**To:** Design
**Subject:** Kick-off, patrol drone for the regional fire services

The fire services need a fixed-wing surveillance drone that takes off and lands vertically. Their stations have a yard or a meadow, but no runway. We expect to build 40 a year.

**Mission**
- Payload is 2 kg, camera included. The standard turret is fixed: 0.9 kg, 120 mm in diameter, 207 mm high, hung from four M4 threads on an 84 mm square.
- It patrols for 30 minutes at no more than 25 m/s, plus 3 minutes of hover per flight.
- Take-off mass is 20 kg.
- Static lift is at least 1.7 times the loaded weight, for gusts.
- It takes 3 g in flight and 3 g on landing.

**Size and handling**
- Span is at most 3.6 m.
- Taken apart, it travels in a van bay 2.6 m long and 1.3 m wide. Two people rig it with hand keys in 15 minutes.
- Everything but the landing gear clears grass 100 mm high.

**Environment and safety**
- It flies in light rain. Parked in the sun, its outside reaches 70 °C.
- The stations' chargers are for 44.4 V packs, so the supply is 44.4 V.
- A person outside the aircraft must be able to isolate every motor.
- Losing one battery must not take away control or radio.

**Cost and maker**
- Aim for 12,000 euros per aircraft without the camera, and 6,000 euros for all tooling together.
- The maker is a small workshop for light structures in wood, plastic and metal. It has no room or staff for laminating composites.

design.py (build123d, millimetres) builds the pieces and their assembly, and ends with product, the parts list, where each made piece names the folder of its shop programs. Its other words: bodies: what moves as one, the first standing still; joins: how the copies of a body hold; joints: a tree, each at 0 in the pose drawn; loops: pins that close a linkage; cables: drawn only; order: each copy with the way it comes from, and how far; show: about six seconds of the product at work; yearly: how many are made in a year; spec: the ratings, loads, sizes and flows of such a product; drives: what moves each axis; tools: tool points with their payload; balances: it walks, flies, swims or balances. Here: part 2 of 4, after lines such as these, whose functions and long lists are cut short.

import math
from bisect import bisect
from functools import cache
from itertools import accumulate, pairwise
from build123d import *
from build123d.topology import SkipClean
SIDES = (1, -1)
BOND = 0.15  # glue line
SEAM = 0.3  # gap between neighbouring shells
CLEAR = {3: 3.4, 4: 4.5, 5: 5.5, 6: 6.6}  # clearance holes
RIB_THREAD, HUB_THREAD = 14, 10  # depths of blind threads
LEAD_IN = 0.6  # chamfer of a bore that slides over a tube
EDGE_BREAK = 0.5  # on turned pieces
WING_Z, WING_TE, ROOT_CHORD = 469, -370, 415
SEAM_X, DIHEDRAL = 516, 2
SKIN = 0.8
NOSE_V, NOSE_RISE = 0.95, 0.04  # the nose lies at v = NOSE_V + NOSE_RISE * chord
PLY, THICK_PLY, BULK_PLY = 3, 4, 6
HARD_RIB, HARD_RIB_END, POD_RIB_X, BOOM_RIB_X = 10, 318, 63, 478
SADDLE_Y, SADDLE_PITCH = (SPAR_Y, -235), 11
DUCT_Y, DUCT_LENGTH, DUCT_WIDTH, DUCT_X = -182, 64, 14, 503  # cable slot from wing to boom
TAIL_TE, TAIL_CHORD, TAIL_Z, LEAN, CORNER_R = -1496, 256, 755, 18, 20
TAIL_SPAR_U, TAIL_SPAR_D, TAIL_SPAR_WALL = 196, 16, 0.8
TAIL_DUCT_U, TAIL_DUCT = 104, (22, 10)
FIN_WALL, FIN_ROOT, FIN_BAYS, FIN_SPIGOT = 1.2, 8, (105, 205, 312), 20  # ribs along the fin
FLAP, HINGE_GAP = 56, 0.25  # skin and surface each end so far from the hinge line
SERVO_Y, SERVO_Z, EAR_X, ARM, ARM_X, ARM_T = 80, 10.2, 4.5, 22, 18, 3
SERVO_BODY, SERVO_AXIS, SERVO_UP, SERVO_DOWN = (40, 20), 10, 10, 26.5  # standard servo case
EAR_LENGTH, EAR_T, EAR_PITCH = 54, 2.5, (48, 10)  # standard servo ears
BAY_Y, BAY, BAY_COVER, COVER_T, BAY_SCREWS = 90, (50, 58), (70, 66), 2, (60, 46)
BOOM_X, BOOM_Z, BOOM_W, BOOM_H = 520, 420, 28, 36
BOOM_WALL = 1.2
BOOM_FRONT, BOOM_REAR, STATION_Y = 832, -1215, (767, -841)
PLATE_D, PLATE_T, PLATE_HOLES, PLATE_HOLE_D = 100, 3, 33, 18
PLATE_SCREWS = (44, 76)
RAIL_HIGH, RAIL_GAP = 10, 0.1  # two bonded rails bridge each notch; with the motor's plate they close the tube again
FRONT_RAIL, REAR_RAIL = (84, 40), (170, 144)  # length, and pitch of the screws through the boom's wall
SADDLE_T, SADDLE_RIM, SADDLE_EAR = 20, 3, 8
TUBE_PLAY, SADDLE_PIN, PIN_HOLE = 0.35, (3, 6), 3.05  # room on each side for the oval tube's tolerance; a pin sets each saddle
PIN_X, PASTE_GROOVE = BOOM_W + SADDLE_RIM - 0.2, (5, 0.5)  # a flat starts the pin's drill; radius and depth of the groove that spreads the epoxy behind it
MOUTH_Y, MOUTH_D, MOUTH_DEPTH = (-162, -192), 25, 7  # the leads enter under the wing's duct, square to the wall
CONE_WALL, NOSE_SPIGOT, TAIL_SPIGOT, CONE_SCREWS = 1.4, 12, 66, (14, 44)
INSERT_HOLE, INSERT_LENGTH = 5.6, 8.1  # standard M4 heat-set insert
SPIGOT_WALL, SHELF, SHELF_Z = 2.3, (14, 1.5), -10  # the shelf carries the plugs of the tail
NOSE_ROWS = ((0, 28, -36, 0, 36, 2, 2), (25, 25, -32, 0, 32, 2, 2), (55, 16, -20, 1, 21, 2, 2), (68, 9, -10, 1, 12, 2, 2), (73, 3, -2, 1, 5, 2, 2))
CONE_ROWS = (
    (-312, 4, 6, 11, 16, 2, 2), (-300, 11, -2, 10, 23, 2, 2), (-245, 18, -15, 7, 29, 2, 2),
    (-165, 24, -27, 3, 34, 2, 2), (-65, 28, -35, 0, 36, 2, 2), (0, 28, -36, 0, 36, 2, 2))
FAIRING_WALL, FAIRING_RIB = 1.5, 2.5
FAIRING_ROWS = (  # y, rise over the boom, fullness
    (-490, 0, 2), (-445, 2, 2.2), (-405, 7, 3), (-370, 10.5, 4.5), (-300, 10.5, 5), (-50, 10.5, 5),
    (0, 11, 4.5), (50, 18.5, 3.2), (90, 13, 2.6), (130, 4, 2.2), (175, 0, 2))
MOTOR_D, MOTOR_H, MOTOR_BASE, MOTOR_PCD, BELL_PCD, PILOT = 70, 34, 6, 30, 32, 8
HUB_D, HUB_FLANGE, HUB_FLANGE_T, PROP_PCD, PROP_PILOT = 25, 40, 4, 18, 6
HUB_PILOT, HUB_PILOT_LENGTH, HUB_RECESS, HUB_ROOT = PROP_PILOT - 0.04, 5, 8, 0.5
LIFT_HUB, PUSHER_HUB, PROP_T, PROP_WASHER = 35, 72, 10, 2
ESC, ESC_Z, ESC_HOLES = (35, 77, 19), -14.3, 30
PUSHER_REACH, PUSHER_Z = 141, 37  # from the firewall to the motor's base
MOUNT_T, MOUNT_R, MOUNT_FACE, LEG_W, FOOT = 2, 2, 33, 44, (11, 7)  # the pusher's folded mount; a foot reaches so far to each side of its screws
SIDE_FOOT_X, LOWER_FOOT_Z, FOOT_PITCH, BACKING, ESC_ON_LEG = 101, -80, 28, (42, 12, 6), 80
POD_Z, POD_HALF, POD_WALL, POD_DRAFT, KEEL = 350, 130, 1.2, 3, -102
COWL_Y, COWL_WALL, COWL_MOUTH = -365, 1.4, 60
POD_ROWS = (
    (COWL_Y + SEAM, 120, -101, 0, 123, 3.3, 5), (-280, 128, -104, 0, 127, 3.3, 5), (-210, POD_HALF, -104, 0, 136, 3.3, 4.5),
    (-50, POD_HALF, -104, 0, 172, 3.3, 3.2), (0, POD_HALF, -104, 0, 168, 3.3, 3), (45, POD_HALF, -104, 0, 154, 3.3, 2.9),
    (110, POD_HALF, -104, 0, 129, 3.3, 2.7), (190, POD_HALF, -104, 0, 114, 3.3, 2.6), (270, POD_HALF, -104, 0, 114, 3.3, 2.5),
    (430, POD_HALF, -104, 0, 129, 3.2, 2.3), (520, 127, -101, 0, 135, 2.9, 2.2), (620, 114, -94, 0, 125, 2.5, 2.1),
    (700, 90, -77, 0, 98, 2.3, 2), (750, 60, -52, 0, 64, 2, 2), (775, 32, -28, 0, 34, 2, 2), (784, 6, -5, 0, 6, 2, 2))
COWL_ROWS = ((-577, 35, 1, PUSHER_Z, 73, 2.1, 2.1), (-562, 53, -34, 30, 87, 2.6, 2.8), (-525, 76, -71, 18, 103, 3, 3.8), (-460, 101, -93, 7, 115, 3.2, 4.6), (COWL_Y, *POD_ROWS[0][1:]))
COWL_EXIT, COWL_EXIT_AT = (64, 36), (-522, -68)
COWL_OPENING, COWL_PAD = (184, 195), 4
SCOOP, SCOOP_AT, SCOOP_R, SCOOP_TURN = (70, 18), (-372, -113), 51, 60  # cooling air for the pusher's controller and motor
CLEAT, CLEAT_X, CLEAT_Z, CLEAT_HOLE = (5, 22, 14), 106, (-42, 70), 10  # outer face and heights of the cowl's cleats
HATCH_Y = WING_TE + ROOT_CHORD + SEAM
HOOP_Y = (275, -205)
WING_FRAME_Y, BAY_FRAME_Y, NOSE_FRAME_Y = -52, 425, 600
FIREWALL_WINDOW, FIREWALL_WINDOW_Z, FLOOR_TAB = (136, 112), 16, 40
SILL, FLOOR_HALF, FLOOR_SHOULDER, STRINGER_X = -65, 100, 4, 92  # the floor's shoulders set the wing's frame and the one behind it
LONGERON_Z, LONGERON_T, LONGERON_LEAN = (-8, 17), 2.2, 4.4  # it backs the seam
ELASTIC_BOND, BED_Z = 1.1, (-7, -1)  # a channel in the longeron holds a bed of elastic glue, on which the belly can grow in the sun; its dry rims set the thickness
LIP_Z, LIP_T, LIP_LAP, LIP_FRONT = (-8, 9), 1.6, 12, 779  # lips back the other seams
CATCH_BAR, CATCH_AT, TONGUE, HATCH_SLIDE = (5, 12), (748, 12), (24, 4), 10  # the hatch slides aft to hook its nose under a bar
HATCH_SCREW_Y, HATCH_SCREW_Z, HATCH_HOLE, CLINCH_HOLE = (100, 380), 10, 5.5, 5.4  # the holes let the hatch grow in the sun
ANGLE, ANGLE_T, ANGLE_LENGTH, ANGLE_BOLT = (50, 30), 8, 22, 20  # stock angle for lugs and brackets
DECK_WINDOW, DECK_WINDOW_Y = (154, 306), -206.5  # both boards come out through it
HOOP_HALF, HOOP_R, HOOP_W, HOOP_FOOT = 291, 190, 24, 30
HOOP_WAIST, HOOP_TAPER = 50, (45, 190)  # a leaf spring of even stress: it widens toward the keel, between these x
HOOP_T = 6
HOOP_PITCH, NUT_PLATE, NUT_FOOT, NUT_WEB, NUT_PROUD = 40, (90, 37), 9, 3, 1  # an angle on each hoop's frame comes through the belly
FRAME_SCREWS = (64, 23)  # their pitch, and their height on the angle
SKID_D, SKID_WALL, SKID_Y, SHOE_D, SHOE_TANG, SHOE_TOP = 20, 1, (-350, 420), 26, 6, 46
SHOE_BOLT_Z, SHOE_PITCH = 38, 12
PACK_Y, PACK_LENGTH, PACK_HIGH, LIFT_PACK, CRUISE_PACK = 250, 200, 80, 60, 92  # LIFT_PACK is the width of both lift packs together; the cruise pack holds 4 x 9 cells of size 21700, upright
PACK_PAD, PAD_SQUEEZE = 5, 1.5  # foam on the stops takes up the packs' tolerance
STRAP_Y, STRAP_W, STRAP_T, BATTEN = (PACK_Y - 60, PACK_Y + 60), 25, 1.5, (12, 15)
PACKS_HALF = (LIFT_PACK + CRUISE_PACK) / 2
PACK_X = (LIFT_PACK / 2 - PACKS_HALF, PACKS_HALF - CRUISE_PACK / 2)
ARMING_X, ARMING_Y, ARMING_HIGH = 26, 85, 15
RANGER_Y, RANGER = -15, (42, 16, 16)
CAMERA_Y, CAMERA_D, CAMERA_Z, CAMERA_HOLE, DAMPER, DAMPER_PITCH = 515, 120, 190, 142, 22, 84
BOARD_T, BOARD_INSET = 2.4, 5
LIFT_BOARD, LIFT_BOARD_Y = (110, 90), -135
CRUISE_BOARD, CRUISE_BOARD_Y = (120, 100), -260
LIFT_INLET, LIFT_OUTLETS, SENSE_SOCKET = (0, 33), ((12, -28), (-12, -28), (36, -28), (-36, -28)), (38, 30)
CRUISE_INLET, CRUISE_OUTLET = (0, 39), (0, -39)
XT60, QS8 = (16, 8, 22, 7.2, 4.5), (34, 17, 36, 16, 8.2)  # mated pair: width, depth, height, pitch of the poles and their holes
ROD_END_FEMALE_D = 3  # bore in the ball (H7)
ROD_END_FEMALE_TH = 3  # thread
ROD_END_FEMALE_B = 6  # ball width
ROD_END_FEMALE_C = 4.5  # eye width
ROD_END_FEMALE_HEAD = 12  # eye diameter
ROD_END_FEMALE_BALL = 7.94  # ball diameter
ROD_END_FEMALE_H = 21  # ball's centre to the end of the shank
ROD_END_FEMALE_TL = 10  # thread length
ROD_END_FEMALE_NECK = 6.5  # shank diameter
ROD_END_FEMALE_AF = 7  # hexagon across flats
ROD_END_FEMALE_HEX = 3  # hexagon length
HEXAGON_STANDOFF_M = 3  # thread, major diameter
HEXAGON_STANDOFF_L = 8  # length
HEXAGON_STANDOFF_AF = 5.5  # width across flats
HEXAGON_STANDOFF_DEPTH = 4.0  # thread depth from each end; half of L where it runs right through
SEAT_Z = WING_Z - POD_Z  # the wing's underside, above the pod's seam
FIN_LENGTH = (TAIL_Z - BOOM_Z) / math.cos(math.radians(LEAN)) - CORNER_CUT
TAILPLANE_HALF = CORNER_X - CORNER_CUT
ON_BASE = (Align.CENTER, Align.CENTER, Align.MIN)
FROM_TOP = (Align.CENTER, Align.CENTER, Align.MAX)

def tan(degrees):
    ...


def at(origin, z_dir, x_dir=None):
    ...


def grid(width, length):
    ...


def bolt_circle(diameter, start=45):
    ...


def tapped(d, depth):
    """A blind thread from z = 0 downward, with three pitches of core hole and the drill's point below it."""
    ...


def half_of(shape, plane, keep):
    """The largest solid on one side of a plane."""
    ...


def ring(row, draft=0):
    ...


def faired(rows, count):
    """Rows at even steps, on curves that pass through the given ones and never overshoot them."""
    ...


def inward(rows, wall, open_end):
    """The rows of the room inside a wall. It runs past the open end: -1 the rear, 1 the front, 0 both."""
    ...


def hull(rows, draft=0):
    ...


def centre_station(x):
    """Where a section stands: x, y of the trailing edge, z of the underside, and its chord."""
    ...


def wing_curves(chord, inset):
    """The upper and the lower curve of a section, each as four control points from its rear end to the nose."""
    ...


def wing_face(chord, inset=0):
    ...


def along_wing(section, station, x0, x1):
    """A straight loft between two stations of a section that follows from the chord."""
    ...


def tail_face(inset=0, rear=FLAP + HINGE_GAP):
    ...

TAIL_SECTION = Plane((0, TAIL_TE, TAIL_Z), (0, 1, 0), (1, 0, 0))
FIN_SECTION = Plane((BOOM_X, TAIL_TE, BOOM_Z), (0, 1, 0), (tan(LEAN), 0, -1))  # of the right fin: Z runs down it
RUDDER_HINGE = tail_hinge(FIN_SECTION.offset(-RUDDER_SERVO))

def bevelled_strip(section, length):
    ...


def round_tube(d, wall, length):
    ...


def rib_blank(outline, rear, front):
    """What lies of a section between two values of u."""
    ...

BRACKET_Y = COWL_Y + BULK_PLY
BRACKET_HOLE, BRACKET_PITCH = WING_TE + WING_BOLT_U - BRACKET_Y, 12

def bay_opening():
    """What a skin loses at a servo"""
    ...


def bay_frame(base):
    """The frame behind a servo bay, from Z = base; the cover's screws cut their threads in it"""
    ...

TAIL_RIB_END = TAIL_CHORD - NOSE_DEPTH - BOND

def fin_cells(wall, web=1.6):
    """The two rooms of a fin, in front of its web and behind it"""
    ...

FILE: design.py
@cache
def make_right_fin():  # X is u, Y points outboard, Z runs down the fin to the boom's axis at 0
    top, turn = Plane.XY.offset(-FIN_LENGTH), Axis((0, -CORNER_R, -FIN_LENGTH), (-1, 0, 0))
    end = Plane(FIN_SECTION.location.inverse() * TAIL_SECTION.offset(TAILPLANE_HALF).location)
    hinge = Plane(FIN_SECTION.location.inverse() * RUDDER_HINGE.location)
    with BuildSketch() as ways:  # for leads and for the powder
        with Locations((TAIL_DUCT_U, 0)):
            SlotOverall(*TAIL_DUCT)
        with Locations((TAIL_SPAR_U + 24, 0)):
            Circle(7)
    with BuildPart() as fin:
        extrude(top * tail_face(), FIN_LENGTH - FIN_ROOT, dir=(0, 0, 1))
        revolve(top * tail_face(), turn, 90 - LEAN)
        extrude(end * rib_blank(tail_face(SKIN + BOND), FLAP, TAIL_RIB_END), FIN_SPIGOT, dir=-end.z_dir)
        for low, high in zip((FIN_ROOT, *FIN_BAYS), (*FIN_BAYS, FIN_LENGTH)):
            extrude(Plane.XY.offset(-low - 1.2) * fin_cells(FIN_WALL), high - low - 1.2, dir=(0, 0, -1), mode=Mode.SUBTRACT)
        revolve(top * fin_cells(FIN_WALL), turn, 85 - LEAN, mode=Mode.SUBTRACT)
        extrude(end * tail_face(FIN_WALL / 2, FLAP + HINGE_GAP + FIN_WALL), 2, dir=end.z_dir)  # bulkhead behind the spigot
        extrude(ways.sketch, FIN_BAYS[-1] + 5, dir=(0, 0, -1), mode=Mode.SUBTRACT)
        extrude(end.offset(-1) * rib_blank(fin_cells(SKIN + SPIGOT_WALL, TAIL_SPAR_D + 6), FLAP, TAIL_RIB_END - SPIGOT_WALL), FIN_SPIGOT, dir=-end.z_dir, mode=Mode.SUBTRACT)
        with BuildSketch(end.offset(2.5)):
            add(ways.sketch)
            with Locations((152, 0)):
                SlotOverall(56, 18)
        extrude(amount=-4, mode=Mode.SUBTRACT)
        with Locations(end.offset(-FIN_SPIGOT) * Pos(TAIL_SPAR_U, 0)):
            Cylinder(TAIL_SPAR_D / 2 + 0.1, FIN_SPIGOT - 2, align=ON_BASE, mode=Mode.SUBTRACT)
        add(hinge * bay_frame(FIN_WALL / 2))
        extrude(hinge.offset(-1) * bay_opening(), 1 + FIN_WALL / 2, mode=Mode.SUBTRACT)
        with BuildSketch(hinge):
            with Locations((0, BAY_Y)):
                RectangleRounded(*BAY, 4)
                with GridLocations(*BAY_SCREWS, 2, 2):
                    Circle(0.85)
        extrude(amount=3, mode=Mode.SUBTRACT)
    return fin.part


def make_left_fin():
    return mirror(make_right_fin(), Plane.XY)


# ---------------------------------------------------------------- booms

BORE_W, BORE_H = BOOM_W - BOOM_WALL, BOOM_H - BOOM_WALL
NOTCH_D, NOTCH_Z, BOOM_DUCT = PLATE_D + 2, -0.1, DUCT_WIDTH - 2
MOUTH_TURN = math.acos((DUCT_X - BOOM_X) / BOOM_W)
BOOM_MOUTHS = [at((DUCT_X - BOOM_X, y, BOOM_H * math.sin(MOUTH_TURN)), (BOOM_H * math.cos(MOUTH_TURN), 0, BOOM_W * math.sin(MOUTH_TURN))) for y in MOUTH_Y]
CONE_SCREW_Y = [BOOM_REAR + y for y in CONE_SCREWS]
DRAIN_Y = [y + k * (PLATE_D / 2 - 2) for y in STATION_Y for k in SIDES]  # rain that comes in at a motor runs out here
BOOM_BAYS = sorted([  # one tube: its plain and its pierced stretches
    BOOM_REAR, BOOM_REAR + TAIL_SPIGOT, *(y + k * reach for y, reach in zip(STATION_Y, (NOTCH_D / 2 + 4, REAR_RAIL[0] / 2)) for k in SIDES),
    SADDLE_Y[0] + SADDLE_T, SADDLE_Y[1] - SADDLE_T, BOOM_FRONT])


def oval_x(half, high, z):
    return half * math.sqrt(1 - (z / high) ** 2)


def rail_seats(rail):
    """Where the screws of a right-hand rail bear on the boom, square to its wall."""
    x, z = oval_x(BOOM_W, BOOM_H, RAIL_HIGH / 2), -RAIL_HIGH / 2
    return [at((x, k * rail[1] / 2, z), (x / BOOM_W ** 2, 0, z / BOOM_H ** 2)) for k in SIDES]


RAIL_SEATS = [Pos(0, y) * Rot(0, 0, turn) * seat for turn in (0, 180) for y, rail in zip(STATION_Y, (FRONT_RAIL, REAR_RAIL)) for seat in rail_seats(rail)]
PIN_SEATS = [at((BOOM_W, y, 0), (1, 0, 0)) for y in SADDLE_Y]


@cache
def make_right_boom():
    with BuildPart() as boom, SkipClean():
        for y0, y1 in pairwise(BOOM_BAYS):
            with BuildSketch(Plane.XZ.offset(-y1)):
                Ellipse(BOOM_W, BOOM_H)
                Ellipse(BORE_W, BORE_H, mode=Mode.SUBTRACT)
            extrude(amount=y1 - y0, clean=False)
        with BuildSketch(Plane.XY.offset(NOTCH_Z)):
            with Locations([(0, y) for y in STATION_Y]):
                Circle(NOTCH_D / 2)
        extrude(amount=2 * BOOM_H, clean=False, mode=Mode.SUBTRACT)
        with BuildSketch(*BOOM_MOUTHS):
            Circle(MOUTH_D / 2)
        extrude(amount=MOUTH_DEPTH, both=True, clean=False, mode=Mode.SUBTRACT)
        with BuildSketch(Plane.XY.offset(-BOOM_H)):
            with Locations([(0, y) for y in CONE_SCREW_Y]):
                Circle(CLEAR[4] / 2)
            with Locations([(0, y) for y in DRAIN_Y]):
                Circle(CLEAR[3] / 2)
        extrude(amount=5, both=True, clean=False, mode=Mode.SUBTRACT)
        for seats, d in ((RAIL_SEATS, CLEAR[3]), (PIN_SEATS, PIN_HOLE)):
            with BuildSketch(*(seat * Pos(0, 0, 1) for seat in seats)):
                Circle(d / 2)
            extrude(amount=-4, clean=False, mode=Mode.SUBTRACT)
    return boom.part


def make_left_boom():
    return make_right_boom().mirror(Plane.YZ)


SADDLE_HOLES = [(BOOM_RIB_X - BOOM_X, WING_Z - BOOM_Z, (SADDLE_T + k * SADDLE_PITCH) / 2) for k in SIDES]


def make_saddle():  # X outboard and Y up from the boom's axis
    (ear, top, _), seam = SADDLE_HOLES[0], SEAM_X - BOOM_X - 1
    with BuildPart() as saddle:
        with BuildSketch():
            Polygon((ear - 9, top), (ear - 9, top - SADDLE_EAR), (ear + 9, top - SADDLE_EAR), (-BOOM_W - SADDLE_RIM, 0), (21, 28), (seam, top), align=None)
            fillet(vertices().sort_by_distance((ear + 9, top - SADDLE_EAR))[0], 4.5)
            Ellipse(BOOM_W + SADDLE_RIM, BOOM_H + SADDLE_RIM)
            split(bisect_by=Plane.YZ.offset(PIN_X), keep=Keep.BOTTOM)
            with Locations((0, BOND - TUBE_PLAY)):  # the boom seats in the crown; epoxy paste fills the rest
                Ellipse(BOOM_W + TUBE_PLAY, BOOM_H + TUBE_PLAY, mode=Mode.SUBTRACT)
            with Locations((BOOM_W + TUBE_PLAY + PASTE_GROOVE[1] - PASTE_GROOVE[0], 0)):
                Circle(PASTE_GROOVE[0], mode=Mode.SUBTRACT)
        extrude(amount=SADDLE_T)
        chamfer([edge for face in saddle.faces().filter_by(Plane.XY) for edge in face.inner_wires()[0].edges()], LEAD_IN)
        with Locations(at((PIN_X, 0, SADDLE_T / 2), (1, 0, 0))):
            Hole(PIN_HOLE / 2, 2 * SADDLE_RIM)
        with Locations([at(hole, (0, 1, 0)) for hole in SADDLE_HOLES]):
            Hole(CLEAR[5] / 2, SADDLE_EAR + 1)
    return saddle.part


@cache
def fairing_shell():
    rows = faired([(y, BOOM_W + BOND, -BOOM_H, 0, BOOM_H + 2 * SEAM + rise, 2, full) for y, rise, full in FAIRING_ROWS], 40)
    outside = [(y, half + FAIRING_WALL, bottom - FAIRING_WALL, mid, top + FAIRING_WALL, *full) for y, half, bottom, mid, top, *full in rows]
    return half_of(hull(outside).cut(hull(inward(rows, 0, 0))), Plane.XY.offset(0.5), Keep.TOP)


def fairing(y0, y1):
    with BuildPart() as cover:
        add(fairing_shell())
        with Locations((0, (y0 + y1) / 2, 0)):
            Box(100, y1 - y0 - 2 * SEAM, 200, mode=Mode.INTERSECT)
    return cover.part


def make_front_fairing():
    return fairing(SADDLE_Y[0] + SADDLE_T / 2, FAIRING_ROWS[-1][0])


def make_rear_fairing():
    return fairing(FAIRING_ROWS[0][0], SADDLE_Y[1] - SADDLE_T / 2)


def make_duct_fairing():  # between the saddles, over the leads
    _, rise, full = FAIRING_ROWS[4]
    with BuildSketch(Plane.XZ) as rib:  # it stands on the boom at each end of the slots
        add(Plane.XZ.to_local_coords(Face(ring((0, BOOM_W + FAIRING_WALL / 2, -BOOM_H, 0, BOOM_H + 2 * SEAM + rise + FAIRING_WALL / 2, 2, full)))))
        split(bisect_by=Plane.ZX.offset(10))
        Ellipse(BOOM_W + BOND, BOOM_H + BOND, mode=Mode.SUBTRACT)
    with BuildPart() as cover:
        add(fairing(SADDLE_Y[1] + SADDLE_T / 2, SADDLE_Y[0] - SADDLE_T / 2))
        for k in SIDES:
            extrude(Pos(0, DUCT_Y + k * (DUCT_LENGTH / 2 + 4)) * rib.sketch, FAIRING_RIB, dir=(0, k, 0))
        with BuildSketch(Plane.XY.offset(BOOM_H / 2)):
            with Locations([(s * (DUCT_X - BOOM_X), DUCT_Y) for s in SIDES]):
                SlotOverall(DUCT_LENGTH, BOOM_DUCT, rotation=90)
        extrude(amount=BOOM_H, mode=Mode.SUBTRACT)
    return cover.part


def boom_cone(rows, count, way, spigot, drop=0):
    """A hollow end of the boom, with a spigot that points along way * y and lies so far below the axis."""
    rows, face = faired(rows, count), Plane((0, 0, -drop), (1, 0, 0), (0, way, 0))
    with BuildPart() as cone:
        add(hull(rows))
        with BuildSketch(face.offset(-1)):
            Ellipse(BORE_W - TUBE_PLAY, BORE_H - TUBE_PLAY)
        extrude(amount=spigot + 1)
        chamfer(cone.edges().group_by(Axis.Y)[0 if way < 0 else -1], 0.8)
        add(half_of(hull(inward(rows, CONE_WALL, way)), face.offset(-3), Keep.BOTTOM), mode=Mode.SUBTRACT)
        with BuildSketch(face.offset(-4)):
            Ellipse(BORE_W - TUBE_PLAY - SPIGOT_WALL, BORE_H - TUBE_PLAY - SPIGOT_WALL)
        extrude(amount=spigot + 4, mode=Mode.SUBTRACT)
    return cone.part


def make_boom_nose():
    return boom_cone(NOSE_ROWS, 14, -1, NOSE_SPIGOT)


CONE_Y = BOOM_REAR - BOND


@cache
def make_right_tail_cone():
    root = Plane(Pos(-BOOM_X, -CONE_Y, -BOOM_Z) * FIN_SECTION.offset(-FIN_ROOT).location)
    with BuildPart() as socket:  # holds the fin's root
        extrude(root.offset(2) * tail_face(-2, FLAP - 1), 2 * BOOM_H, dir=-root.z_dir)
        add(hull(inward(faired(CONE_ROWS, 22), CONE_WALL / 2, 1)), mode=Mode.INTERSECT)
    with BuildPart() as cone:
        add(boom_cone(CONE_ROWS, 22, 1, TAIL_SPIGOT, TUBE_PLAY - 0.05))  # its screws draw it into the bottom of the oval
        add(socket.part)
        extrude(root.offset(BOND) * tail_face(-BOND, FLAP + HINGE_GAP - BOND), 2 * BOOM_H, dir=-root.z_dir, mode=Mode.SUBTRACT)
        with BuildSketch(root.offset(3)):
            with Locations((TAIL_DUCT_U, 0)):
                SlotOverall(*TAIL_DUCT)
        extrude(amount=-4, mode=Mode.SUBTRACT)
        with Locations([(0, y - CONE_Y, 1.5 - BORE_H) for y in CONE_SCREW_Y]):  # bosses for the inserts
            Cylinder(6, INSERT_LENGTH, align=ON_BASE)
            Hole(INSERT_HOLE / 2, INSERT_LENGTH + 2)
        with Locations((0, TAIL_SPIGOT - SHELF[0] / 2 - 1, SHELF_Z)):
            Box(2 * (BORE_W - SPIGOT_WALL - 0.4), *SHELF, align=FROM_TOP)
    return cone.part


def make_left_tail_cone():
    return mirror(make_right_tail_cone(), Plane.YZ)


# ---------------------------------------------------------------- motor mounts

def make_motor_plate():
    with BuildPart() as plate:
        with BuildSketch():
            Circle(PLATE_D / 2)
            Circle(7, mode=Mode.SUBTRACT)
            with Locations(bolt_circle(2 * PLATE_HOLES)):
                Circle(PLATE_HOLE_D / 2, mode=Mode.SUBTRACT)
            with Locations(bolt_circle(MOTOR_PCD) + grid(*PLATE_SCREWS)):
                Circle(CLEAR[4] / 2, mode=Mode.SUBTRACT)
        extrude(amount=PLATE_T)
    return plate.part


RAIL_X = ESC[0] / 2 + BOND
RAIL_SECTION = [(RAIL_X, -RAIL_HIGH), *((oval_x(BORE_W - RAIL_GAP, BORE_H - RAIL_GAP, z), z) for z in (-RAIL_HIGH * f for f in (1, 0.75, 0.25, 0))), (RAIL_X, 0)]
RAIL_TAPS = [(PLATE_SCREWS[0] / 2, k * PLATE_SCREWS[1] / 2, 0) for k in SIDES]


def boom_rail(rail):  # on the right side of a station
    with BuildPart() as bar:
        with BuildSketch(Plane.XZ):
            Polygon(*RAIL_SECTION, align=None)
        extrude(amount=rail[0] / 2, both=True)
        with Locations(RAIL_TAPS):
            Hole(2)
        with Locations(rail_seats(rail)):
            Hole(1.5)
    return bar.part


def make_front_rail():
    return boom_rail(FRONT_RAIL)


def make_rear_rail():
    return boom_rail(REAR_RAIL)


def propeller_hub(length):
    with BuildPart() as hub:
        Cylinder(HUB_FLANGE / 2, HUB_FLANGE_T, align=ON_BASE)
        Cylinder(HUB_D / 2, length, align=ON_BASE)
        Cylinder(HUB_PILOT / 2, length + HUB_PILOT_LENGTH, align=ON_BASE)
        chamfer(hub.edges().group_by(Axis.Z)[-1], EDGE_BREAK)
        fillet(hub.edges().filter_by(lambda e: e.geom_type == GeomType.CIRCLE and abs(e.radius - HUB_D / 2) < 0.01).sort_by(Axis.Z)[0], HUB_ROOT)
        Cylinder(PILOT / 2, HUB_RECESS, align=ON_BASE, mode=Mode.SUBTRACT)
        with Locations((0, 0, HUB_RECESS)):
            Cone(PILOT / 2, 0, PILOT / 2 * tan(31), align=ON_BASE, mode=Mode.SUBTRACT)
        with Locations(bolt_circle(BELL_PCD, 0)):
            Hole(CLEAR[3] / 2)
        with Locations([(x, y, length) for x, y in bolt_circle(PROP_PCD)]):
            add(tapped(3, HUB_THREAD), mode=Mode.SUBTRACT)
    return hub.part


def make_lift_hub():
    return propeller_hub(LIFT_HUB)


def make_pusher_hub():
    return propeller_hub(PUSHER_HUB)


def make_propeller_washer():
    with BuildPart() as washer:
        with BuildSketch():
            Circle(HUB_D / 2 + 1.5)
            with Locations(bolt_circle(PROP_PCD)):
                Circle(CLEAR[3] / 2, mode=Mode.SUBTRACT)
        extrude(amount=PROP_WASHER)
    return washer.part


BRACKET_SCREWS = [(s * POD_RIB_X + k * BRACKET_PITCH / 2, SEAT_Z - ANGLE_BOLT) for s in SIDES for k in SIDES]
FOOT_PAIR = [k * FOOT_PITCH / 2 for k in SIDES]
LEGS = (  # turn about the motor's axis from the top, how far out its screws lie, and where along its foot; the top one shares the wing brackets' screws
    (0, SEAT_Z - ANGLE_BOLT - PUSHER_Z, [x for x, _ in BRACKET_SCREWS]), (180, PUSHER_Z - LOWER_FOOT_Z, FOOT_PAIR), (90, SIDE_FOOT_X, FOOT_PAIR), (270, SIDE_FOOT_X, FOOT_PAIR))
TOP_FOOT_HALF = POD_RIB_X + BRACKET_PITCH / 2 + FOOT[1]
MOUNT_CORNER = MOUNT_FACE - MOUNT_T - MOUNT_R


def leg_flat(reach):
    """The middle plane of a leg's straight part, with X from the motor toward the foot and Z outward; and its length."""
    head, foot = Vector(MOUNT_FACE, 0, -MOUNT_T / 2), Vector(reach - FOOT[0], 0, MOUNT_T / 2 - PUSHER_REACH)
    way = (foot - head).normalized()
    setback = (MOUNT_R + MOUNT_T / 2) * tan(way.get_angle(Vector(1, 0, 0)) / 2)
    return Plane(head + way * setback, way, way.cross(Vector(0, 1, 0))), (foot - head).length - 2 * setback


def top_leg_cuts(length):
    """The top leg spreads toward its foot, round a window."""
    with BuildSketch() as cuts:
        Polygon((-3 * MOUNT_FACE, LEG_W / 2), (6, LEG_W / 2), (length - 6, TOP_FOOT_HALF), (length - 6, 100), (-3 * MOUNT_FACE, 100), align=None)
        mirror(about=Plane.XZ)
        with BuildSketch() as window:
            Polygon((16, 0), (length - 12, 14 - TOP_FOOT_HALF), (length - 12, TOP_FOOT_HALF - 14), align=None)
            fillet(window.vertices(), 8)
    return cuts.sketch


def mount_leg(reach, screws, wide):
    with BuildPart() as leg:
        with BuildSketch(Plane.XZ):
            with BuildLine() as middle:
                FilletPolyline((MOUNT_CORNER - 1, -MOUNT_T / 2), (MOUNT_FACE, -MOUNT_T / 2), (reach - FOOT[0], MOUNT_T / 2 - PUSHER_REACH),
                               (reach + FOOT[1], MOUNT_T / 2 - PUSHER_REACH), radius=MOUNT_R + MOUNT_T / 2)
            trace(middle.line, MOUNT_T)
        extrude(amount=TOP_FOOT_HALF if wide else LEG_W / 2, both=True)
        with Locations([(reach, y, -PUSHER_REACH) for y in screws]):
            Hole(CLEAR[4] / 2, 2 * MOUNT_T)
        if wide:
            flat, length = leg_flat(reach)
            extrude(flat * top_leg_cuts(length), 10, both=True, mode=Mode.SUBTRACT)
    return leg.part


ESC_SEAT = Rot(0, 0, LEGS[1][0]) * leg_flat(LEGS[1][1])[0].location * Pos(ESC_ON_LEG, 0, MOUNT_T / 2)


def make_pusher_mount():  # the motor stands on z = 0, and X points up
    with BuildPart() as mount:
        with BuildSketch():
            RectangleRounded(2 * MOUNT_CORNER, 2 * MOUNT_CORNER, MOUNT_CORNER - LEG_W / 2 - 1)
            Circle(7, mode=Mode.SUBTRACT)
            with Locations(bolt_circle(MOTOR_PCD)):
                Circle(CLEAR[4] / 2, mode=Mode.SUBTRACT)
        extrude(amount=-MOUNT_T)
        for turn, reach, screws in LEGS:
            add(mount_leg(reach, screws, turn == 0), rotation=(0, 0, turn))
        with Locations([ESC_SEAT * Pos(0, k * ESC_HOLES / 2) for k in SIDES]):
            Hole(CLEAR[3] / 2, 2 * MOUNT_T)
    return mount.part


def make_backing_plate():  # spreads the pull of a foot's screws over the firewall
    with BuildPart() as plate:
        Box(*BACKING, align=ON_BASE)
        with GridLocations(FOOT_PITCH, 0, 2, 1):
            Hole(2)
    return plate.part


# ---------------------------------------------------------------- pod

@cache
def pod_rows(wall=0):
    rows = faired(POD_ROWS, 56)
    return inward(rows, wall, -1) if wall else rows


def pod_row(y, wall=0):
    rows = pod_rows(wall)
    k = bisect([row[0] for row in rows], y)
    f = (y - rows[k - 1][0]) / (rows[k][0] - rows[k - 1][0])
    return [a + f * (b - a) for a, b in zip(rows[k - 1][1:], rows[k][1:])]


def pod_side(y, z, wall=0):
    """x of the pod's outside at a height above the seam, or of the room inside a wall."""
    half, _, _, top, _, power = pod_row(y, wall)
    return (half - z * tan(POD_DRAFT)) * (1 - (z / top) ** power) ** (1 / power)


def wing_seat(inset):
    """All that lies over the wing's underside, lowered by inset; it runs on flat behind the wing."""
    lower = [(WING_TE + u, SEAT_Z + v) for u, v in wing_curves(ROOT_CHORD, -inset)[1]]
    lower[1:] = [(y + SEAM, z - SEAM * (k > 0)) for k, (y, z) in enumerate(lower[1:])]
    rest = Wire.make_polygon([lower[-1], (lower[-1][0], 300), (-700, 300), (-700, lower[0][1]), lower[0]], close=False)
    return Solid.extrude(Plane.YZ.offset(-200) * Face(Wire([Edge.make_bezier(*lower), *rest.edges()])), (400, 0, 0))


@cache
def pod_half(side, wall=0):
    """The upper (1) or lower (-1) half of the pod, or of the room inside its wall. The belly has a flat keel."""
    half = half_of(hull(pod_rows(wall), POD_DRAFT), Plane.XY.offset(side * (SEAM / 2 - 0.05 * bool(wall))), Keep.TOP if side > 0 else Keep.BOTTOM)
    return half if side > 0 else half_of(half, Plane.XY.offset(KEEL + wall), Keep.TOP)


@cache
def deck_half(wall=0):
    return half_of(pod_half(1, wall), Plane.XZ.offset(SEAM - HATCH_Y - bool(wall)), Keep.TOP).cut(wing_seat(wall))


def make_belly():
    with BuildPart() as belly:
        add(pod_half(-1))
        add(pod_half(-1, POD_WALL), mode=Mode.SUBTRACT)
        with BuildSketch():
            with Locations((0, CAMERA_Y)):
                Circle(CAMERA_HOLE / 2)
            with Locations([(0, y) for y in HOOP_Y]):
                RectangleRounded(NUT_PLATE[0] + 3, 2 * NUT_HALF + 3, 3)
            with Locations([(s * ARMING_X, ARMING_Y) for s in SIDES]):
                RectangleRounded(QS8[0] + 1, QS8[1] + 1, 3.5)
            with Locations((0, RANGER_Y)):
                SlotOverall(RANGER[0] - 10, RANGER[1] - 6)
        extrude(amount=2 * KEEL, mode=Mode.SUBTRACT)
    return belly.part


def make_deck():
    with BuildPart() as deck:
        add(deck_half())
        add(deck_half(POD_WALL), mode=Mode.SUBTRACT)
        with BuildSketch():
            with Locations((0, DECK_WINDOW_Y)):
                RectangleRounded(*DECK_WINDOW, 3.5)
        extrude(amount=2 * SEAT_Z, mode=Mode.SUBTRACT)
    return deck.part


def hatch_screws():
    return [at((s * pod_side(y, HATCH_SCREW_Z), y, HATCH_SCREW_Z), (s, 0, tan(LONGERON_LEAN))) for s in SIDES for y in HATCH_SCREW_Y]

def make_hatch():
    with BuildPart() as hatch:
        add(half_of(pod_half(1), Plane.XZ.offset(-HATCH_Y - SEAM), Keep.BOTTOM))
        add(pod_half(1, POD_WALL), mode=Mode.SUBTRACT)
        with Locations(hatch_screws()):
            Cylinder(HATCH_HOLE / 2, 8, mode=Mode.SUBTRACT)
    return hatch.part


@cache
def pod_room(wall):
    return hull(pod_rows(wall), POD_DRAFT)


LIP_INSIDE = POD_WALL + BOND + LIP_T


def seam_lip(ys, zs, xs=(-POD_HALF, POD_HALF), bars=()):
    """A band that lies against the pod's wall within these limits; bars run from wall to wall."""
    with BuildPart() as hollow:
        add(pod_room(LIP_INSIDE))
        for bar in bars:
            add(bar, mode=Mode.SUBTRACT)
    with BuildPart() as lip:
        with Locations((xs[0], ys[0], zs[0])):
            Box(xs[1] - xs[0], ys[1] - ys[0], zs[1] - zs[0], align=Align.MIN)
        for bar in bars:
            add(bar)
        add(pod_room(POD_WALL + BOND), mode=Mode.INTERSECT)
        add(hollow.part, mode=Mode.SUBTRACT)
    return lip.part


def make_nose_lip():  # bonded into the belly's rim; the hatch laps over it
    front = Pos(0, LIP_FRONT - LIP_T / 2, sum(LIP_Z) / 2) * Box(2 * POD_HALF, LIP_T, LIP_Z[1] - LIP_Z[0])
    return seam_lip((LONGERON_ENDS[1] + SEAM, LIP_FRONT), LIP_Z, bars=(front, Pos(0, *CATCH_AT) * Box(2 * POD_HALF, *CATCH_BAR)))


def make_hatch_tongue():
    (width, t), rear = TONGUE, CATCH_AT[0] - CATCH_BAR[0] / 2
    post, hook = rear + CATCH_BAR[0] + 2, CATCH_AT[1] - CATCH_BAR[1] / 2 - 0.2
    with BuildPart() as tongue:
        with BuildSketch(Plane.YZ):
            Polygon((rear, hook - t), (post + t, hook - t), (post + t, hook + 16), (post + 18, hook + 24), (post + 18, 80), (post, 80),
                    (post, hook), (rear + 2, hook), (rear, hook - 1.5), align=None)
        extrude(amount=width / 2, both=True)
        add(pod_room(POD_WALL + BOND), mode=Mode.INTERSECT)
    return tongue.part


def make_deck_lip():  # bonded into the deck's front edge; the hatch laps over it
    with BuildPart() as lip:
        add(seam_lip((HATCH_Y - LIP_LAP, HATCH_Y + LIP_LAP), (LONGERON_Z[1] + SEAM, 200)))
        add(wing_seat(POD_WALL + 2 * SEAM), mode=Mode.SUBTRACT)
    return lip.part


def make_seam_strap():  # joins deck and belly behind the longeron
    return seam_lip((BRACKET_Y + SEAM, LONGERON_ENDS[0] - SEAM), (LIP_Z[0], -LIP_Z[0]), xs=(0, POD_HALF))


def make_wing_fairing():
    """Carries the hatch's rise on over the wing's nose."""
    nose = SEAT_Z + NOSE_V + NOSE_RISE * ROOT_CHORD
    with BuildPart() as fairing:
        add(pod_half(1))
        with BuildSketch(Plane.XY.offset(nose + 3)):
            Polygon((-68, HATCH_Y), (-33, HATCH_Y - 24), (33, HATCH_Y - 24), (68, HATCH_Y), align=None)
        extrude(amount=100, mode=Mode.INTERSECT)
        add(Pos(0, 0, -POD_Z) * along_wing(lambda chord: wing_face(chord, -BOND), centre_station, -200, 200), mode=Mode.SUBTRACT)
    return fairing.part


CLEATS = [(s * (CLEAT_X - CLEAT[0] / 2), z) for s in SIDES for z in CLEAT_Z]
COWL_SCREWS = [at((s * (CLEAT_X + COWL_PAD), COWL_Y - CLEAT_HOLE, z), (s, 0, 0), (0, 1, 0)) for s in SIDES for z in CLEAT_Z]


def make_cowl():
    rows = faired(COWL_ROWS, 22)
    front, seat = Plane.XZ.offset(-rows[-1][0]), Plane.XY.offset(SEAT_Z - SEAM)
    room = half_of(hull(inward(rows, COWL_WALL, 1), POD_DRAFT), seat.offset(-COWL_WALL), Keep.BOTTOM)
    with BuildPart() as hollow:
        add(half_of(room, front.offset(2), Keep.TOP))
        with Locations([screw * Pos(0, 0, 0.05 - COWL_PAD) for screw in COWL_SCREWS]):  # leaves a pad over each cleat
            Box(2 * CLEAT_HOLE - 2, CLEAT[2], 20, align=ON_BASE, mode=Mode.SUBTRACT)
    with BuildPart() as cowl:
        add(half_of(hull(rows, POD_DRAFT), seat, Keep.BOTTOM))
        add(hollow.part, mode=Mode.SUBTRACT)
        for wall, mode in ((COWL_WALL, Mode.ADD), (0, Mode.SUBTRACT)):
            with BuildSketch(Plane((0, *SCOOP_AT), (1, 0, 0), (0, -1, 0))):
                RectangleRounded(SCOOP[0] + 2 * wall, SCOOP[1] + 2 * wall, 5 + wall)
            revolve(axis=Axis((0, SCOOP_AT[0], SCOOP_AT[1] + SCOOP_R), (-1, 0, 0)), revolution_arc=SCOOP_TURN, mode=mode)
        with BuildSketch(front):  # leaves a flange
            with Locations((0, (SEAT_Z + KEEL) / 2)):
                RectangleRounded(*COWL_OPENING, 26)
            with Locations([(0, z) for z in CLEAT_Z]):
                Rectangle(2 * (CLEAT_X + 0.05), CLEAT[2] + 1)
            for turn, reach, _ in LEGS:  # it passes over the feet of the motor's mount
                with Locations(Pos(0, PUSHER_Z) * Rot(0, 0, turn)):
                    Rectangle((LEG_W if turn else 2 * TOP_FOOT_HALF) + 2, reach + FOOT[1] + 1, align=(Align.CENTER, Align.MIN))
        extrude(amount=3, mode=Mode.SUBTRACT)
        with Locations(COWL_SCREWS):  # the heads lie below the surface
            Cylinder(3.3, 10, align=ON_BASE, mode=Mode.SUBTRACT)
            Cylinder(CLEAR[3] / 2, 2 * COWL_PAD + 2, mode=Mode.SUBTRACT)
        with Locations(at((0, rows[0][0], PUSHER_Z), (0, 1, 0))):
            Cylinder(COWL_MOUTH / 2, 20, mode=Mode.SUBTRACT)
        with BuildSketch(Plane((0, *COWL_EXIT_AT), (1, 0, 0), (0, -1, -1.3))):
            SlotOverall(*COWL_EXIT)
        extrude(amount=22, both=True, mode=Mode.SUBTRACT)
    return cowl.part


def make_cowl_cleat():  # bonded through the firewall, whose rear face is y = 0
    with BuildPart() as cleat:
        with Locations((0, BULK_PLY - CLEAT[1] / 2, 0)):
            Box(*CLEAT)
        with Locations(at((0, -CLEAT_HOLE, 0), (1, 0, 0))):
            Hole(1.5)
    return cleat.part


def frame_blank(y, top):
    """The pod's room at y, less the glue line, from the keel to the height top; X across, Y up."""
    outline = ring([0, *pod_row(y, POD_WALL + BOND)], POD_DRAFT)
    with BuildSketch() as blank:
        add(Face(Plane.XZ.to_local_coords(outline)))
        with Locations((0, top)):
            Rectangle(3 * POD_HALF, top - KEEL - POD_WALL - BOND, align=(Align.CENTER, Align.MAX), mode=Mode.INTERSECT)
    return blank.sketch


LONGERON_X = POD_HALF - POD_WALL - BOND
LONGERON_SECTION = [(x - abs(z) * tan(LONGERON_LEAN if z > 0 else POD_DRAFT), z) for x, z in (
    (0, 0), (0, LONGERON_Z[1]), (-LONGERON_T, LONGERON_Z[1]), (-LONGERON_T, 0), (-LONGERON_T, LONGERON_Z[0]), (0, LONGERON_Z[0]),
    (0, BED_Z[0]), (BOND - ELASTIC_BOND, BED_Z[0]), (BOND - ELASTIC_BOND, BED_Z[1]), (0, BED_Z[1]))]
LONGERON_ENDS = (HOOP_Y[1] - 4, BAY_FRAME_Y + 4)
OPEN_TOP, CLOSED_TOP = LIP_Z[1] + BOND, SEAT_Z - POD_WALL - BOND


def floor_frame(y, top, headroom, hoop=False):
    """A frame with a sill for the floor and notches for the longerons"""
    with BuildSketch() as frame:
        add(frame_blank(y, top))
        with BuildSketch(mode=Mode.SUBTRACT) as opening:
            with Locations((0, SILL)):
                Rectangle(2 * FLOOR_HALF + 1, headroom - SILL, align=(Align.CENTER, Align.MIN))
            fillet(opening.vertices().group_by(Axis.Y)[-1], 30)
        for s in SIDES:
            inner = [(s * (LONGERON_X + x - BOND), z + BOND * k) for (x, z), k in zip(LONGERON_SECTION[2:5], (1, 0, -1))]
            Polygon(*(inner + [(s * 2 * POD_HALF, inner[k][1]) for k in (2, 0)])[::s], align=None, mode=Mode.SUBTRACT)
        if hoop:
            with Locations((0, KEEL - NUT_PROUD)):
                Rectangle(NUT_PLATE[0] + 2 * BOND, 2 * (NUT_FOOT + BOND), mode=Mode.SUBTRACT)
                with Locations([(s * FRAME_SCREWS[0] / 2, FRAME_SCREWS[1]) for s in SIDES]):
                    Circle(CLEAR[4] / 2, mode=Mode.SUBTRACT)
        else:
            with Locations([(x, SILL - 15) for x in (-60, 0, 60)]):
                SlotOverall(36, 12, mode=Mode.SUBTRACT)
    return frame.sketch


def make_camera_frame():
    with BuildPart() as frame:
        extrude(floor_frame(BAY_FRAME_Y + THICK_PLY / 2, OPEN_TOP, 80), THICK_PLY, dir=(0, 0, 1))
    return frame.part


def make_front_hoop_frame():
    with BuildPart() as frame:
        extrude(floor_frame(HOOP_Y[0], OPEN_TOP, 80, hoop=True), BULK_PLY, dir=(0, 0, 1))
    return frame.part


def make_rear_hoop_frame():
    with BuildPart() as frame:
        extrude(floor_frame(HOOP_Y[1] - BULK_PLY / 2, CLOSED_TOP, 95, hoop=True), BULK_PLY, dir=(0, 0, 1))
    return frame.part


def make_wing_frame():
    with BuildPart() as frame:
        extrude(floor_frame(WING_FRAME_Y, CLOSED_TOP, 78), BULK_PLY, dir=(0, 0, 1))
        with Locations([(s * POD_RIB_X, SEAT_Z - ANGLE_BOLT) for s in SIDES]):
            Hole(CLEAR[6] / 2)
    return frame.part


def make_nose_frame():
    with BuildPart() as frame:
        with BuildSketch():
            add(frame_blank(NOSE_FRAME_Y + THICK_PLY / 2, OPEN_TOP))
            RectangleRounded(180, 136, 50, mode=Mode.SUBTRACT)
            with Locations([(s * (pod_side(NOSE_FRAME_Y + THICK_PLY / 2, LIP_Z[1], LIP_INSIDE) - SEAM + 5), LIP_Z[0] - SEAM) for s in SIDES]):
                Rectangle(10, 30, align=(Align.CENTER, Align.MIN), mode=Mode.SUBTRACT)  # for the lip
        extrude(amount=THICK_PLY, dir=(0, 0, 1))
    return frame.part


FOOT_SCREWS = [*((x, LOWER_FOOT_Z) for x in FOOT_PAIR), *((s * SIDE_FOOT_X, PUSHER_Z + z) for s in SIDES for z in FOOT_PAIR)]


def make_firewall():
    with BuildPart() as wall:
        with BuildSketch():
            add(frame_blank(COWL_Y, CLOSED_TOP))
            with Locations(FOOT_SCREWS + BRACKET_SCREWS):
                Circle(CLEAR[4] / 2, mode=Mode.SUBTRACT)
            with Locations(CLEATS):
                Rectangle(CLEAT[0] + 2 * BOND, CLEAT[2] + 2 * BOND, mode=Mode.SUBTRACT)
            with Locations((0, FIREWALL_WINDOW_Z)):
                RectangleRounded(*FIREWALL_WINDOW, 30, mode=Mode.SUBTRACT)
            with Locations([(s * FLOOR_HALF / 2, SILL + BULK_PLY / 2) for s in SIDES]):
                Rectangle(FLOOR_TAB + 2 * BOND, BULK_PLY, mode=Mode.SUBTRACT)
        extrude(amount=BULK_PLY, dir=(0, 0, 1))
    return wall.part


def nut_seats():
    """On the longerons' inner faces, behind the hatch's screws."""
    face = Plane((LONGERON_X - LONGERON_T, 0, 0), z_dir=(1, 0, tan(LONGERON_LEAN)))
    seats = [face.intersect(Axis(screw)) for screw in hatch_screws()[:2]]
    return [at((s * p.X, p.Y, p.Z), (-s, 0, -tan(LONGERON_LEAN))) for s in SIDES for p in seats]


def longeron_holes():
    return [Plane.XZ.offset(-sum(LONGERON_ENDS) / 2).location.inverse() * Pos(-LONGERON_X, 0, 0) * place for place in nut_seats()[:2]]


def make_right_longeron():  # X outboard, Y up, Z along the pod; its roof follows belly and hatch
    with BuildPart() as longeron:
        with BuildSketch():
            Polygon(*LONGERON_SECTION, align=None)
        extrude(amount=(LONGERON_ENDS[1] - LONGERON_ENDS[0]) / 2, both=True)
        with Locations(longeron_holes()):
            Hole(CLINCH_HOLE / 2)
    return longeron.part


def make_left_longeron():
    return mirror(make_right_longeron(), Plane.YZ)


def board_holes(size, y=0):
    return [(i, y + j) for i, j in grid(size[0] - 2 * BOARD_INSET, size[1] - 2 * BOARD_INSET)]


BOARD_POSTS = board_holes(LIFT_BOARD, LIFT_BOARD_Y) + board_holes(CRUISE_BOARD, CRUISE_BOARD_Y)


def make_floor():
    with BuildPart() as floor:
        with BuildSketch():
            with Locations((0, BRACKET_Y + BOND)):
                Rectangle(2 * FLOOR_HALF, BAY_FRAME_Y + THICK_PLY / 2 - BRACKET_Y - BOND, align=(Align.CENTER, Align.MIN))
            with Locations([(s * FLOOR_HALF / 2, BRACKET_Y) for s in SIDES]):
                Rectangle(FLOOR_TAB, 2 * (BULK_PLY - 0.5))
            with Locations((0, (HOOP_Y[1] + WING_FRAME_Y) / 2)):
                Rectangle(2 * (FLOOR_HALF + FLOOR_SHOULDER), WING_FRAME_Y - HOOP_Y[1] - BULK_PLY)
            with Locations(BOARD_POSTS):
                Circle(CLEAR[3] / 2, mode=Mode.SUBTRACT)
            with Locations([(s * (PACKS_HALF + STRAP_T / 2 + 0.5), y) for s in SIDES for y in STRAP_Y]):
                Rectangle(STRAP_T + 1.5, STRAP_W + 2, mode=Mode.SUBTRACT)
            for y, size in ((ARMING_Y, (110, 40)), (-28, (70, 28)), (LIFT_BOARD_Y, (76, 60)), (CRUISE_BOARD_Y, (86, 66)), (-335, (140, 28)), (390, (140, 36))):
                with Locations((0, y)):
                    RectangleRounded(*size, 10, mode=Mode.SUBTRACT)
            with Locations([(x, y) for x in PACK_X for y in (PACK_Y - 35, PACK_Y + 62)]):  # each pack lies on its ends, the frame and one long edge or both
                RectangleRounded(44, 54, 10, mode=Mode.SUBTRACT)
        extrude(amount=PLY)
    return floor.part


def make_pack_stop():
    with BuildPart() as stop:
        Box(2 * PACKS_HALF, *BATTEN, align=ON_BASE)
    return stop.part


STOP_FACE = PACK_LENGTH / 2 + PACK_PAD - PAD_SQUEEZE
STRINGER_LENGTH = HOOP_Y[0] - WING_FRAME_Y - BULK_PLY - 2 * BOND


def make_stringer():  # keeps the floor from buckling between wing and batteries
    with BuildPart() as stringer:
        Box(STRINGER_LENGTH, *BATTEN, align=ON_BASE)
    return stringer.part


def make_camera_plate():
    rear, front = BAY_FRAME_Y - THICK_PLY / 2 - CAMERA_Y, NOSE_FRAME_Y + THICK_PLY / 2 - CAMERA_Y
    with BuildPart() as plate:
        with BuildSketch():
            Polygon((-122, rear), (122, rear), (108, front), (-108, front), align=None)
            fillet(vertices(), 3)
            with GridLocations(DAMPER_PITCH, DAMPER_PITCH, 2, 2):
                Circle(CLEAR[4] / 2, mode=Mode.SUBTRACT)
            with GridLocations(156, 0, 2, 1):
                SlotOverall(120, 36, rotation=90, mode=Mode.SUBTRACT)
        extrude(amount=PLY)
    return plate.part


def circuit_board(size, plugs):
    with BuildPart() as board:
        with BuildSketch():
            RectangleRounded(*size, 3)
            with Locations(board_holes(size)):
                Circle(1.6, mode=Mode.SUBTRACT)
            for (x, y), (*_, pitch, hole) in plugs:
                with Locations([(x + k * pitch / 2, y) for k in SIDES]):
                    Circle(hole / 2, mode=Mode.SUBTRACT)
        extrude(amount=BOARD_T)
    return board.part


def make_lift_board():
    return circuit_board(LIFT_BOARD, [(LIFT_INLET, QS8), *((outlet, XT60) for outlet in LIFT_OUTLETS)])


def make_cruise_board():
    return circuit_board(CRUISE_BOARD, [(CRUISE_INLET, XT60), (CRUISE_OUTLET, XT60)])


# ---------------------------------------------------------------- landing gear

HOOP_TOP = POD_Z + KEEL - NUT_PROUD - HOOP_T / 2


def make_hoop():
    with BuildPart() as hoop:
        with BuildLine(Plane.XZ) as path:
            FilletPolyline((-HOOP_HALF, HOOP_FOOT), (-HOOP_HALF, HOOP_TOP), (HOOP_HALF, HOOP_TOP), (HOOP_HALF, HOOP_FOOT), radius=HOOP_R)
        with BuildSketch(Plane.XY.offset(HOOP_FOOT)):
            with Locations((-HOOP_HALF, 0)):
                Rectangle(HOOP_T, HOOP_WAIST + 2)
        sweep(path=path.line)
        with BuildSketch():
            side = list(zip((*HOOP_TAPER, HOOP_HALF + HOOP_T), (HOOP_WAIST / 2, HOOP_W / 2, HOOP_W / 2)))
            Polygon(*((i * x, j * y) for i, j in ((1, -1), (1, 1), (-1, 1), (-1, -1)) for x, y in side[::-i * j]), align=None)
        extrude(amount=POD_Z, mode=Mode.INTERSECT)
        with Locations([(s * HOOP_PITCH / 2, 0, HOOP_TOP) for s in SIDES]):
            Hole(CLEAR[6] / 2)
        with Locations([at((0, k * SHOE_PITCH / 2, SHOE_BOLT_Z), (1, 0, 0)) for k in SIDES]):
            Hole(CLEAR[4] / 2)
    return hoop.part


NUT_HALF = BULK_PLY / 2 + BOND + NUT_WEB
NUT_SECTION = [(-NUT_HALF, 0), (NUT_HALF, 0), (NUT_HALF, NUT_PLATE[1]), (NUT_HALF - NUT_WEB, NUT_PLATE[1]), (NUT_HALF - NUT_WEB, NUT_FOOT), (-NUT_HALF, NUT_FOOT)]


def make_nut_plate():  # the frame stands on its foot, and is bonded and screwed to its web
    with BuildPart() as plate:
        add(bevelled_strip(NUT_SECTION, NUT_PLATE[0]))
        with GridLocations(HOOP_PITCH, 0, 2, 1):
            Hole(3)
        with Locations([at((s * FRAME_SCREWS[0] / 2, NUT_HALF, FRAME_SCREWS[1]), (0, 1, 0)) for s in SIDES]):
            Hole(CLEAR[4] / 2)
    return plate.part


def make_skid():
    return round_tube(SKID_D, SKID_WALL, SKID_Y[1] - SKID_Y[0])


def make_shoe():  # joins hoop and skid; Y up from the skid's axis
    with BuildPart() as shoe:
        with BuildSketch() as outline:
            Circle(SHOE_D / 2)
            Rectangle(SHOE_TANG, SHOE_TOP - SHOE_D / 2, align=(Align.CENTER, Align.MIN))
            fillet(outline.vertices().filter_by_position(Axis.Y, 1, SHOE_D / 2), 5.5)
            Circle(SKID_D / 2 + 0.1, mode=Mode.SUBTRACT)
        extrude(amount=HOOP_W)
        chamfer([edge for face in shoe.faces().filter_by(Plane.XY) for edge in face.inner_wires()[0].edges()], LEAD_IN)
        with Locations([at((0, SHOE_BOLT_Z - SHOE_D / 2, (HOOP_W + k * SHOE_PITCH) / 2), (1, 0, 0)) for k in SIDES]):
            Hole(2)
    return shoe.part


# ---------------------------------------------------------------- bought parts

def screw(d, length, head_d, head_h, key, rounding):
    with BuildPart() as part:
        Cylinder(head_d / 2, head_h, align=ON_BASE)
        fillet(part.edges().group_by(Axis.Z)[-1], rounding)
        Cylinder(d / 2, length, align=FROM_TOP)
        chamfer(part.edges().group_by(Axis.Z)[0], 0.12 * d)
        with BuildSketch(Plane.XY.offset(head_h)):
            RegularPolygon(key / 2, 6, major_radius=False)
        extrude(amount=-0.55 * head_h, mode=Mode.SUBTRACT)
    return part.part


def make_cap_screw(d, length):  # ISO 4762
    head, key = {3: (5.5, 2.5), 4: (7, 3), 5: (8.5, 4), 6: (10, 5)}[d]
    return screw(d, length, head, d, key, 0.1 * d)


def make_button_screw(d, length):  # ISO 7380
    return screw(d, length, 1.9 * d, 0.55 * d, {3: 2, 4: 2.5}[d], 0.48 * d)


def make_tapping_screw(d, length):
    return screw(d, length, 1.9 * d, 0.83 * d, 0.7 * d, 0.35 * d)


def sleeve(outside, bore, high, align=ON_BASE):
    with BuildPart() as part:
        Cylinder(outside / 2, high, align=align)
        Hole(bore / 2)
    return part.part


def hexagon(flats, bore, high):
    with BuildPart() as part:
        with BuildSketch():
            RegularPolygon(flats / 2, 6, major_radius=False)
            Circle(bore / 2, mode=Mode.SUBTRACT)
        extrude(amount=high)
    return part.part


def make_locking_nut():  # ISO 10511 M4
    with BuildPart() as nut:
        add(hexagon(7, 4, 3.2))
        with Locations((0, 0, 3.2)):
            Cone(3.3, 2.8, 1.8, align=ON_BASE)
        Hole(2)
    return nut.part


def make_clinch_nut():  # M4
    with BuildPart() as nut:
        Cylinder(3.95, 2, align=ON_BASE)
        Cylinder(CLINCH_HOLE / 2, 0.9, align=FROM_TOP)
        Hole(2)
    return nut.part


def pin(d, length, align):
    with BuildPart() as part:
        Cylinder(d / 2, length, align=align)
        chamfer(part.edges().filter_by(GeomType.CIRCLE), 0.1 * d)
    return part.part


def case(size, radius=3):
    with BuildPart() as part:
        with BuildSketch():
            RectangleRounded(*size[:2], radius)
        extrude(amount=size[2])
        chamfer(part.edges().group_by(Axis.Z)[-1], 0.8)
    return part.part


def make_stator():
    with BuildPart() as stator:
        Cylinder(MOTOR_D / 2 - 4, MOTOR_BASE, align=ON_BASE)
        with Locations(bolt_circle(MOTOR_PCD)):
            Hole(2)
        Cylinder(11, MOTOR_H - 6, align=ON_BASE)  # bearing tube
        with BuildSketch(Plane.XY.offset(MOTOR_BASE + 2)):  # 24 wound teeth
            Circle(MOTOR_D / 2 - 4)
            with PolarLocations(MOTOR_D / 2 - 8, 24):
                Rectangle(14, 1.6, mode=Mode.SUBTRACT)
        extrude(amount=MOTOR_H - MOTOR_BASE - 10)
        Hole(PILOT / 2 + 0.03)
    return stator.part


def make_bell():
    with BuildPart() as bell:
        with Locations((0, 0, MOTOR_H)):
            Cylinder(MOTOR_D / 2, MOTOR_H - MOTOR_BASE - 0.5, align=FROM_TOP)
        chamfer(bell.edges().group_by(Axis.Z)[-1], 2)
        Cylinder(MOTOR_D / 2 - 3.5, MOTOR_H - 5.5, align=ON_BASE, mode=Mode.SUBTRACT)
        with Locations(bolt_circle(MOTOR_D - 18)):  # air windows
            Hole(5)
        with Locations(bolt_circle(BELL_PCD, 0)):
            Hole(1.5)
        with Locations((0, 0, 1)):
            Cylinder(PILOT / 2 - 0.02, MOTOR_H + 3, align=ON_BASE)
    return bell.part


@cache
def propeller(inches):
    """Two blades along Y that blow toward -z when they turn anticlockwise, seen from +z."""
    radius, lead = inches[0] * 12.7, inches[1] * 25.4
    sections = []
    for f, wide, thick in ((0.04, 0.07, 0.028), (0.11, 0.085, 0.026), (0.22, 0.135, 0.02), (0.36, 0.16, 0.016), (0.55, 0.145, 0.012), (0.75, 0.11, 0.009), (0.92, 0.07, 0.006), (1, 0.025, 0.003)):
        twist = math.atan(lead / (2 * math.pi * max(f, 0.22) * radius)) * min((f - 0.04) / 0.18, 1)
        across = Plane((0, f * radius, PROP_T / 2), (math.cos(twist), 0, -math.sin(twist)), (0, 1, 0))
        sections.append(Wire.make_ellipse(wide * radius / 2, thick * radius / 2, across))
    with BuildPart() as part:
        Cylinder(HUB_D / 2 + 3, PROP_T, align=ON_BASE)
        with PolarLocations(0, 2):
            add(Solid.make_loft(sections))
        Hole(PROP_PILOT / 2)
        with Locations(bolt_circle(PROP_PCD)):
            Hole(CLEAR[3] / 2)
    return part.part


def make_controller():  # its base is +z
    with BuildPart() as controller:
        with BuildSketch(Plane.XZ):
            RectangleRounded(ESC[0], ESC[2], 2)
        extrude(amount=ESC[1] / 2, both=True)
        with Locations([(0, k * ESC_HOLES / 2, ESC[2] / 2) for k in SIDES]):
            Hole(1.5, 5)
    return controller.part


def make_servo_case():  # the output's axis is z, the ears' underside z = 0
    middle = SERVO_BODY[0] / 2 - SERVO_AXIS
    with BuildPart() as servo:
        with BuildSketch(Plane.XY.offset(-SERVO_DOWN)):
            with Locations((middle, 0)):
                RectangleRounded(*SERVO_BODY, 1.5)
        extrude(amount=SERVO_DOWN + SERVO_UP)
        with BuildSketch():
            with Locations((middle, 0)):
                RectangleRounded(EAR_LENGTH, SERVO_BODY[1] - 1, 1.5)
                with GridLocations(*EAR_PITCH, 2, 2):
                    Circle(CLEAR[3] / 2, mode=Mode.SUBTRACT)
        extrude(amount=EAR_T)
        with Locations((0, 0, SERVO_UP)):
            Cylinder(6.5, 1.6, align=ON_BASE)
            Hole(3, 6)
    return servo.part


def make_servo_output():  # 25-tooth spline with its arm
    with BuildPart() as output:
        with Locations((0, 0, SERVO_UP - 5.9)):
            Cylinder(2.95, 10, align=ON_BASE)
        with Locations((0, 0, SERVO_UP + 1.8)):
            Cylinder(5, ARM_X + ARM_T - EAR_X - SERVO_UP - 1.8, align=ON_BASE)
        with BuildSketch(Plane.XY.offset(ARM_X - EAR_X)):
            with Locations((0, -ARM / 2)):
                SlotCenterToCenter(ARM, 8, rotation=90)
        extrude(amount=ARM_T)
        with Locations((0, -ARM)):
            Hole(1.5)
    return output.part


def make_rod_end_female_body():
    with BuildPart() as body:
        with Locations(Location((0, 0, 0), (90, 0, 0))):
            Cylinder(ROD_END_FEMALE_HEAD / 2, ROD_END_FEMALE_C)
        fillet(body.edges().filter_by(GeomType.CIRCLE), ROD_END_FEMALE_C * 0.15)
        with Locations((0, 0, -ROD_END_FEMALE_H)):
            Cylinder(ROD_END_FEMALE_NECK / 2, ROD_END_FEMALE_H - ROD_END_FEMALE_BALL / 4 - ROD_END_FEMALE_HEAD / 4, align=(Align.CENTER, Align.CENTER, Align.MIN))
        with BuildSketch(Plane.XY.offset(-ROD_END_FEMALE_H)):
            RegularPolygon(ROD_END_FEMALE_AF / 2, 6, major_radius=False)
        extrude(amount=ROD_END_FEMALE_HEX)
        with Locations((0, 0, -ROD_END_FEMALE_H)):
            Cylinder(ROD_END_FEMALE_TH / 2, ROD_END_FEMALE_TL, align=(Align.CENTER, Align.CENTER, Align.MIN), mode=Mode.SUBTRACT)  # tapped
        with Locations(Location((0, ROD_END_FEMALE_C / 2, 0), (90, 0, 0)), Location((0, -ROD_END_FEMALE_C / 2, 0), (90, 0, 0))):
            Cylinder(ROD_END_FEMALE_BALL * 0.35 + ROD_END_FEMALE_HEAD * 0.15, ROD_END_FEMALE_C * 0.1, mode=Mode.SUBTRACT)  # the race lies a little below the eye's faces
        Sphere(ROD_END_FEMALE_BALL / 2 + 0.03, mode=Mode.SUBTRACT)
    return body.part


def make_rod_end_female_ball():
    with BuildPart() as ball:
        Sphere(ROD_END_FEMALE_BALL / 2)
        Box(ROD_END_FEMALE_BALL, ROD_END_FEMALE_B, ROD_END_FEMALE_BALL, mode=Mode.INTERSECT)
        with Locations(Location((0, 0, 0), (90, 0, 0))):
            Cylinder(ROD_END_FEMALE_D / 2, ROD_END_FEMALE_B, mode=Mode.SUBTRACT)
    return ball.part


def make_hexagon_standoff_standoff():
    up = (Align.CENTER, Align.CENTER, Align.MIN)
    with BuildPart() as standoff:
        Cylinder(0.59 * HEXAGON_STANDOFF_AF, HEXAGON_STANDOFF_L, align=up)
        chamfer(standoff.edges().filter_by(GeomType.CIRCLE), 0.08 * HEXAGON_STANDOFF_AF)  # turned ends, which cut the hexagon's corners
        with BuildSketch():
            RegularPolygon(HEXAGON_STANDOFF_AF / 2, 6, major_radius=False, rotation=30)
        extrude(amount=HEXAGON_STANDOFF_L, mode=Mode.INTERSECT)
        with Locations((0, 0, 0), (0, 0, HEXAGON_STANDOFF_L - HEXAGON_STANDOFF_DEPTH)):
            Cylinder(HEXAGON_STANDOFF_M / 2, HEXAGON_STANDOFF_DEPTH, align=up, mode=Mode.SUBTRACT)  # threads, at their major diameter
    return standoff.part
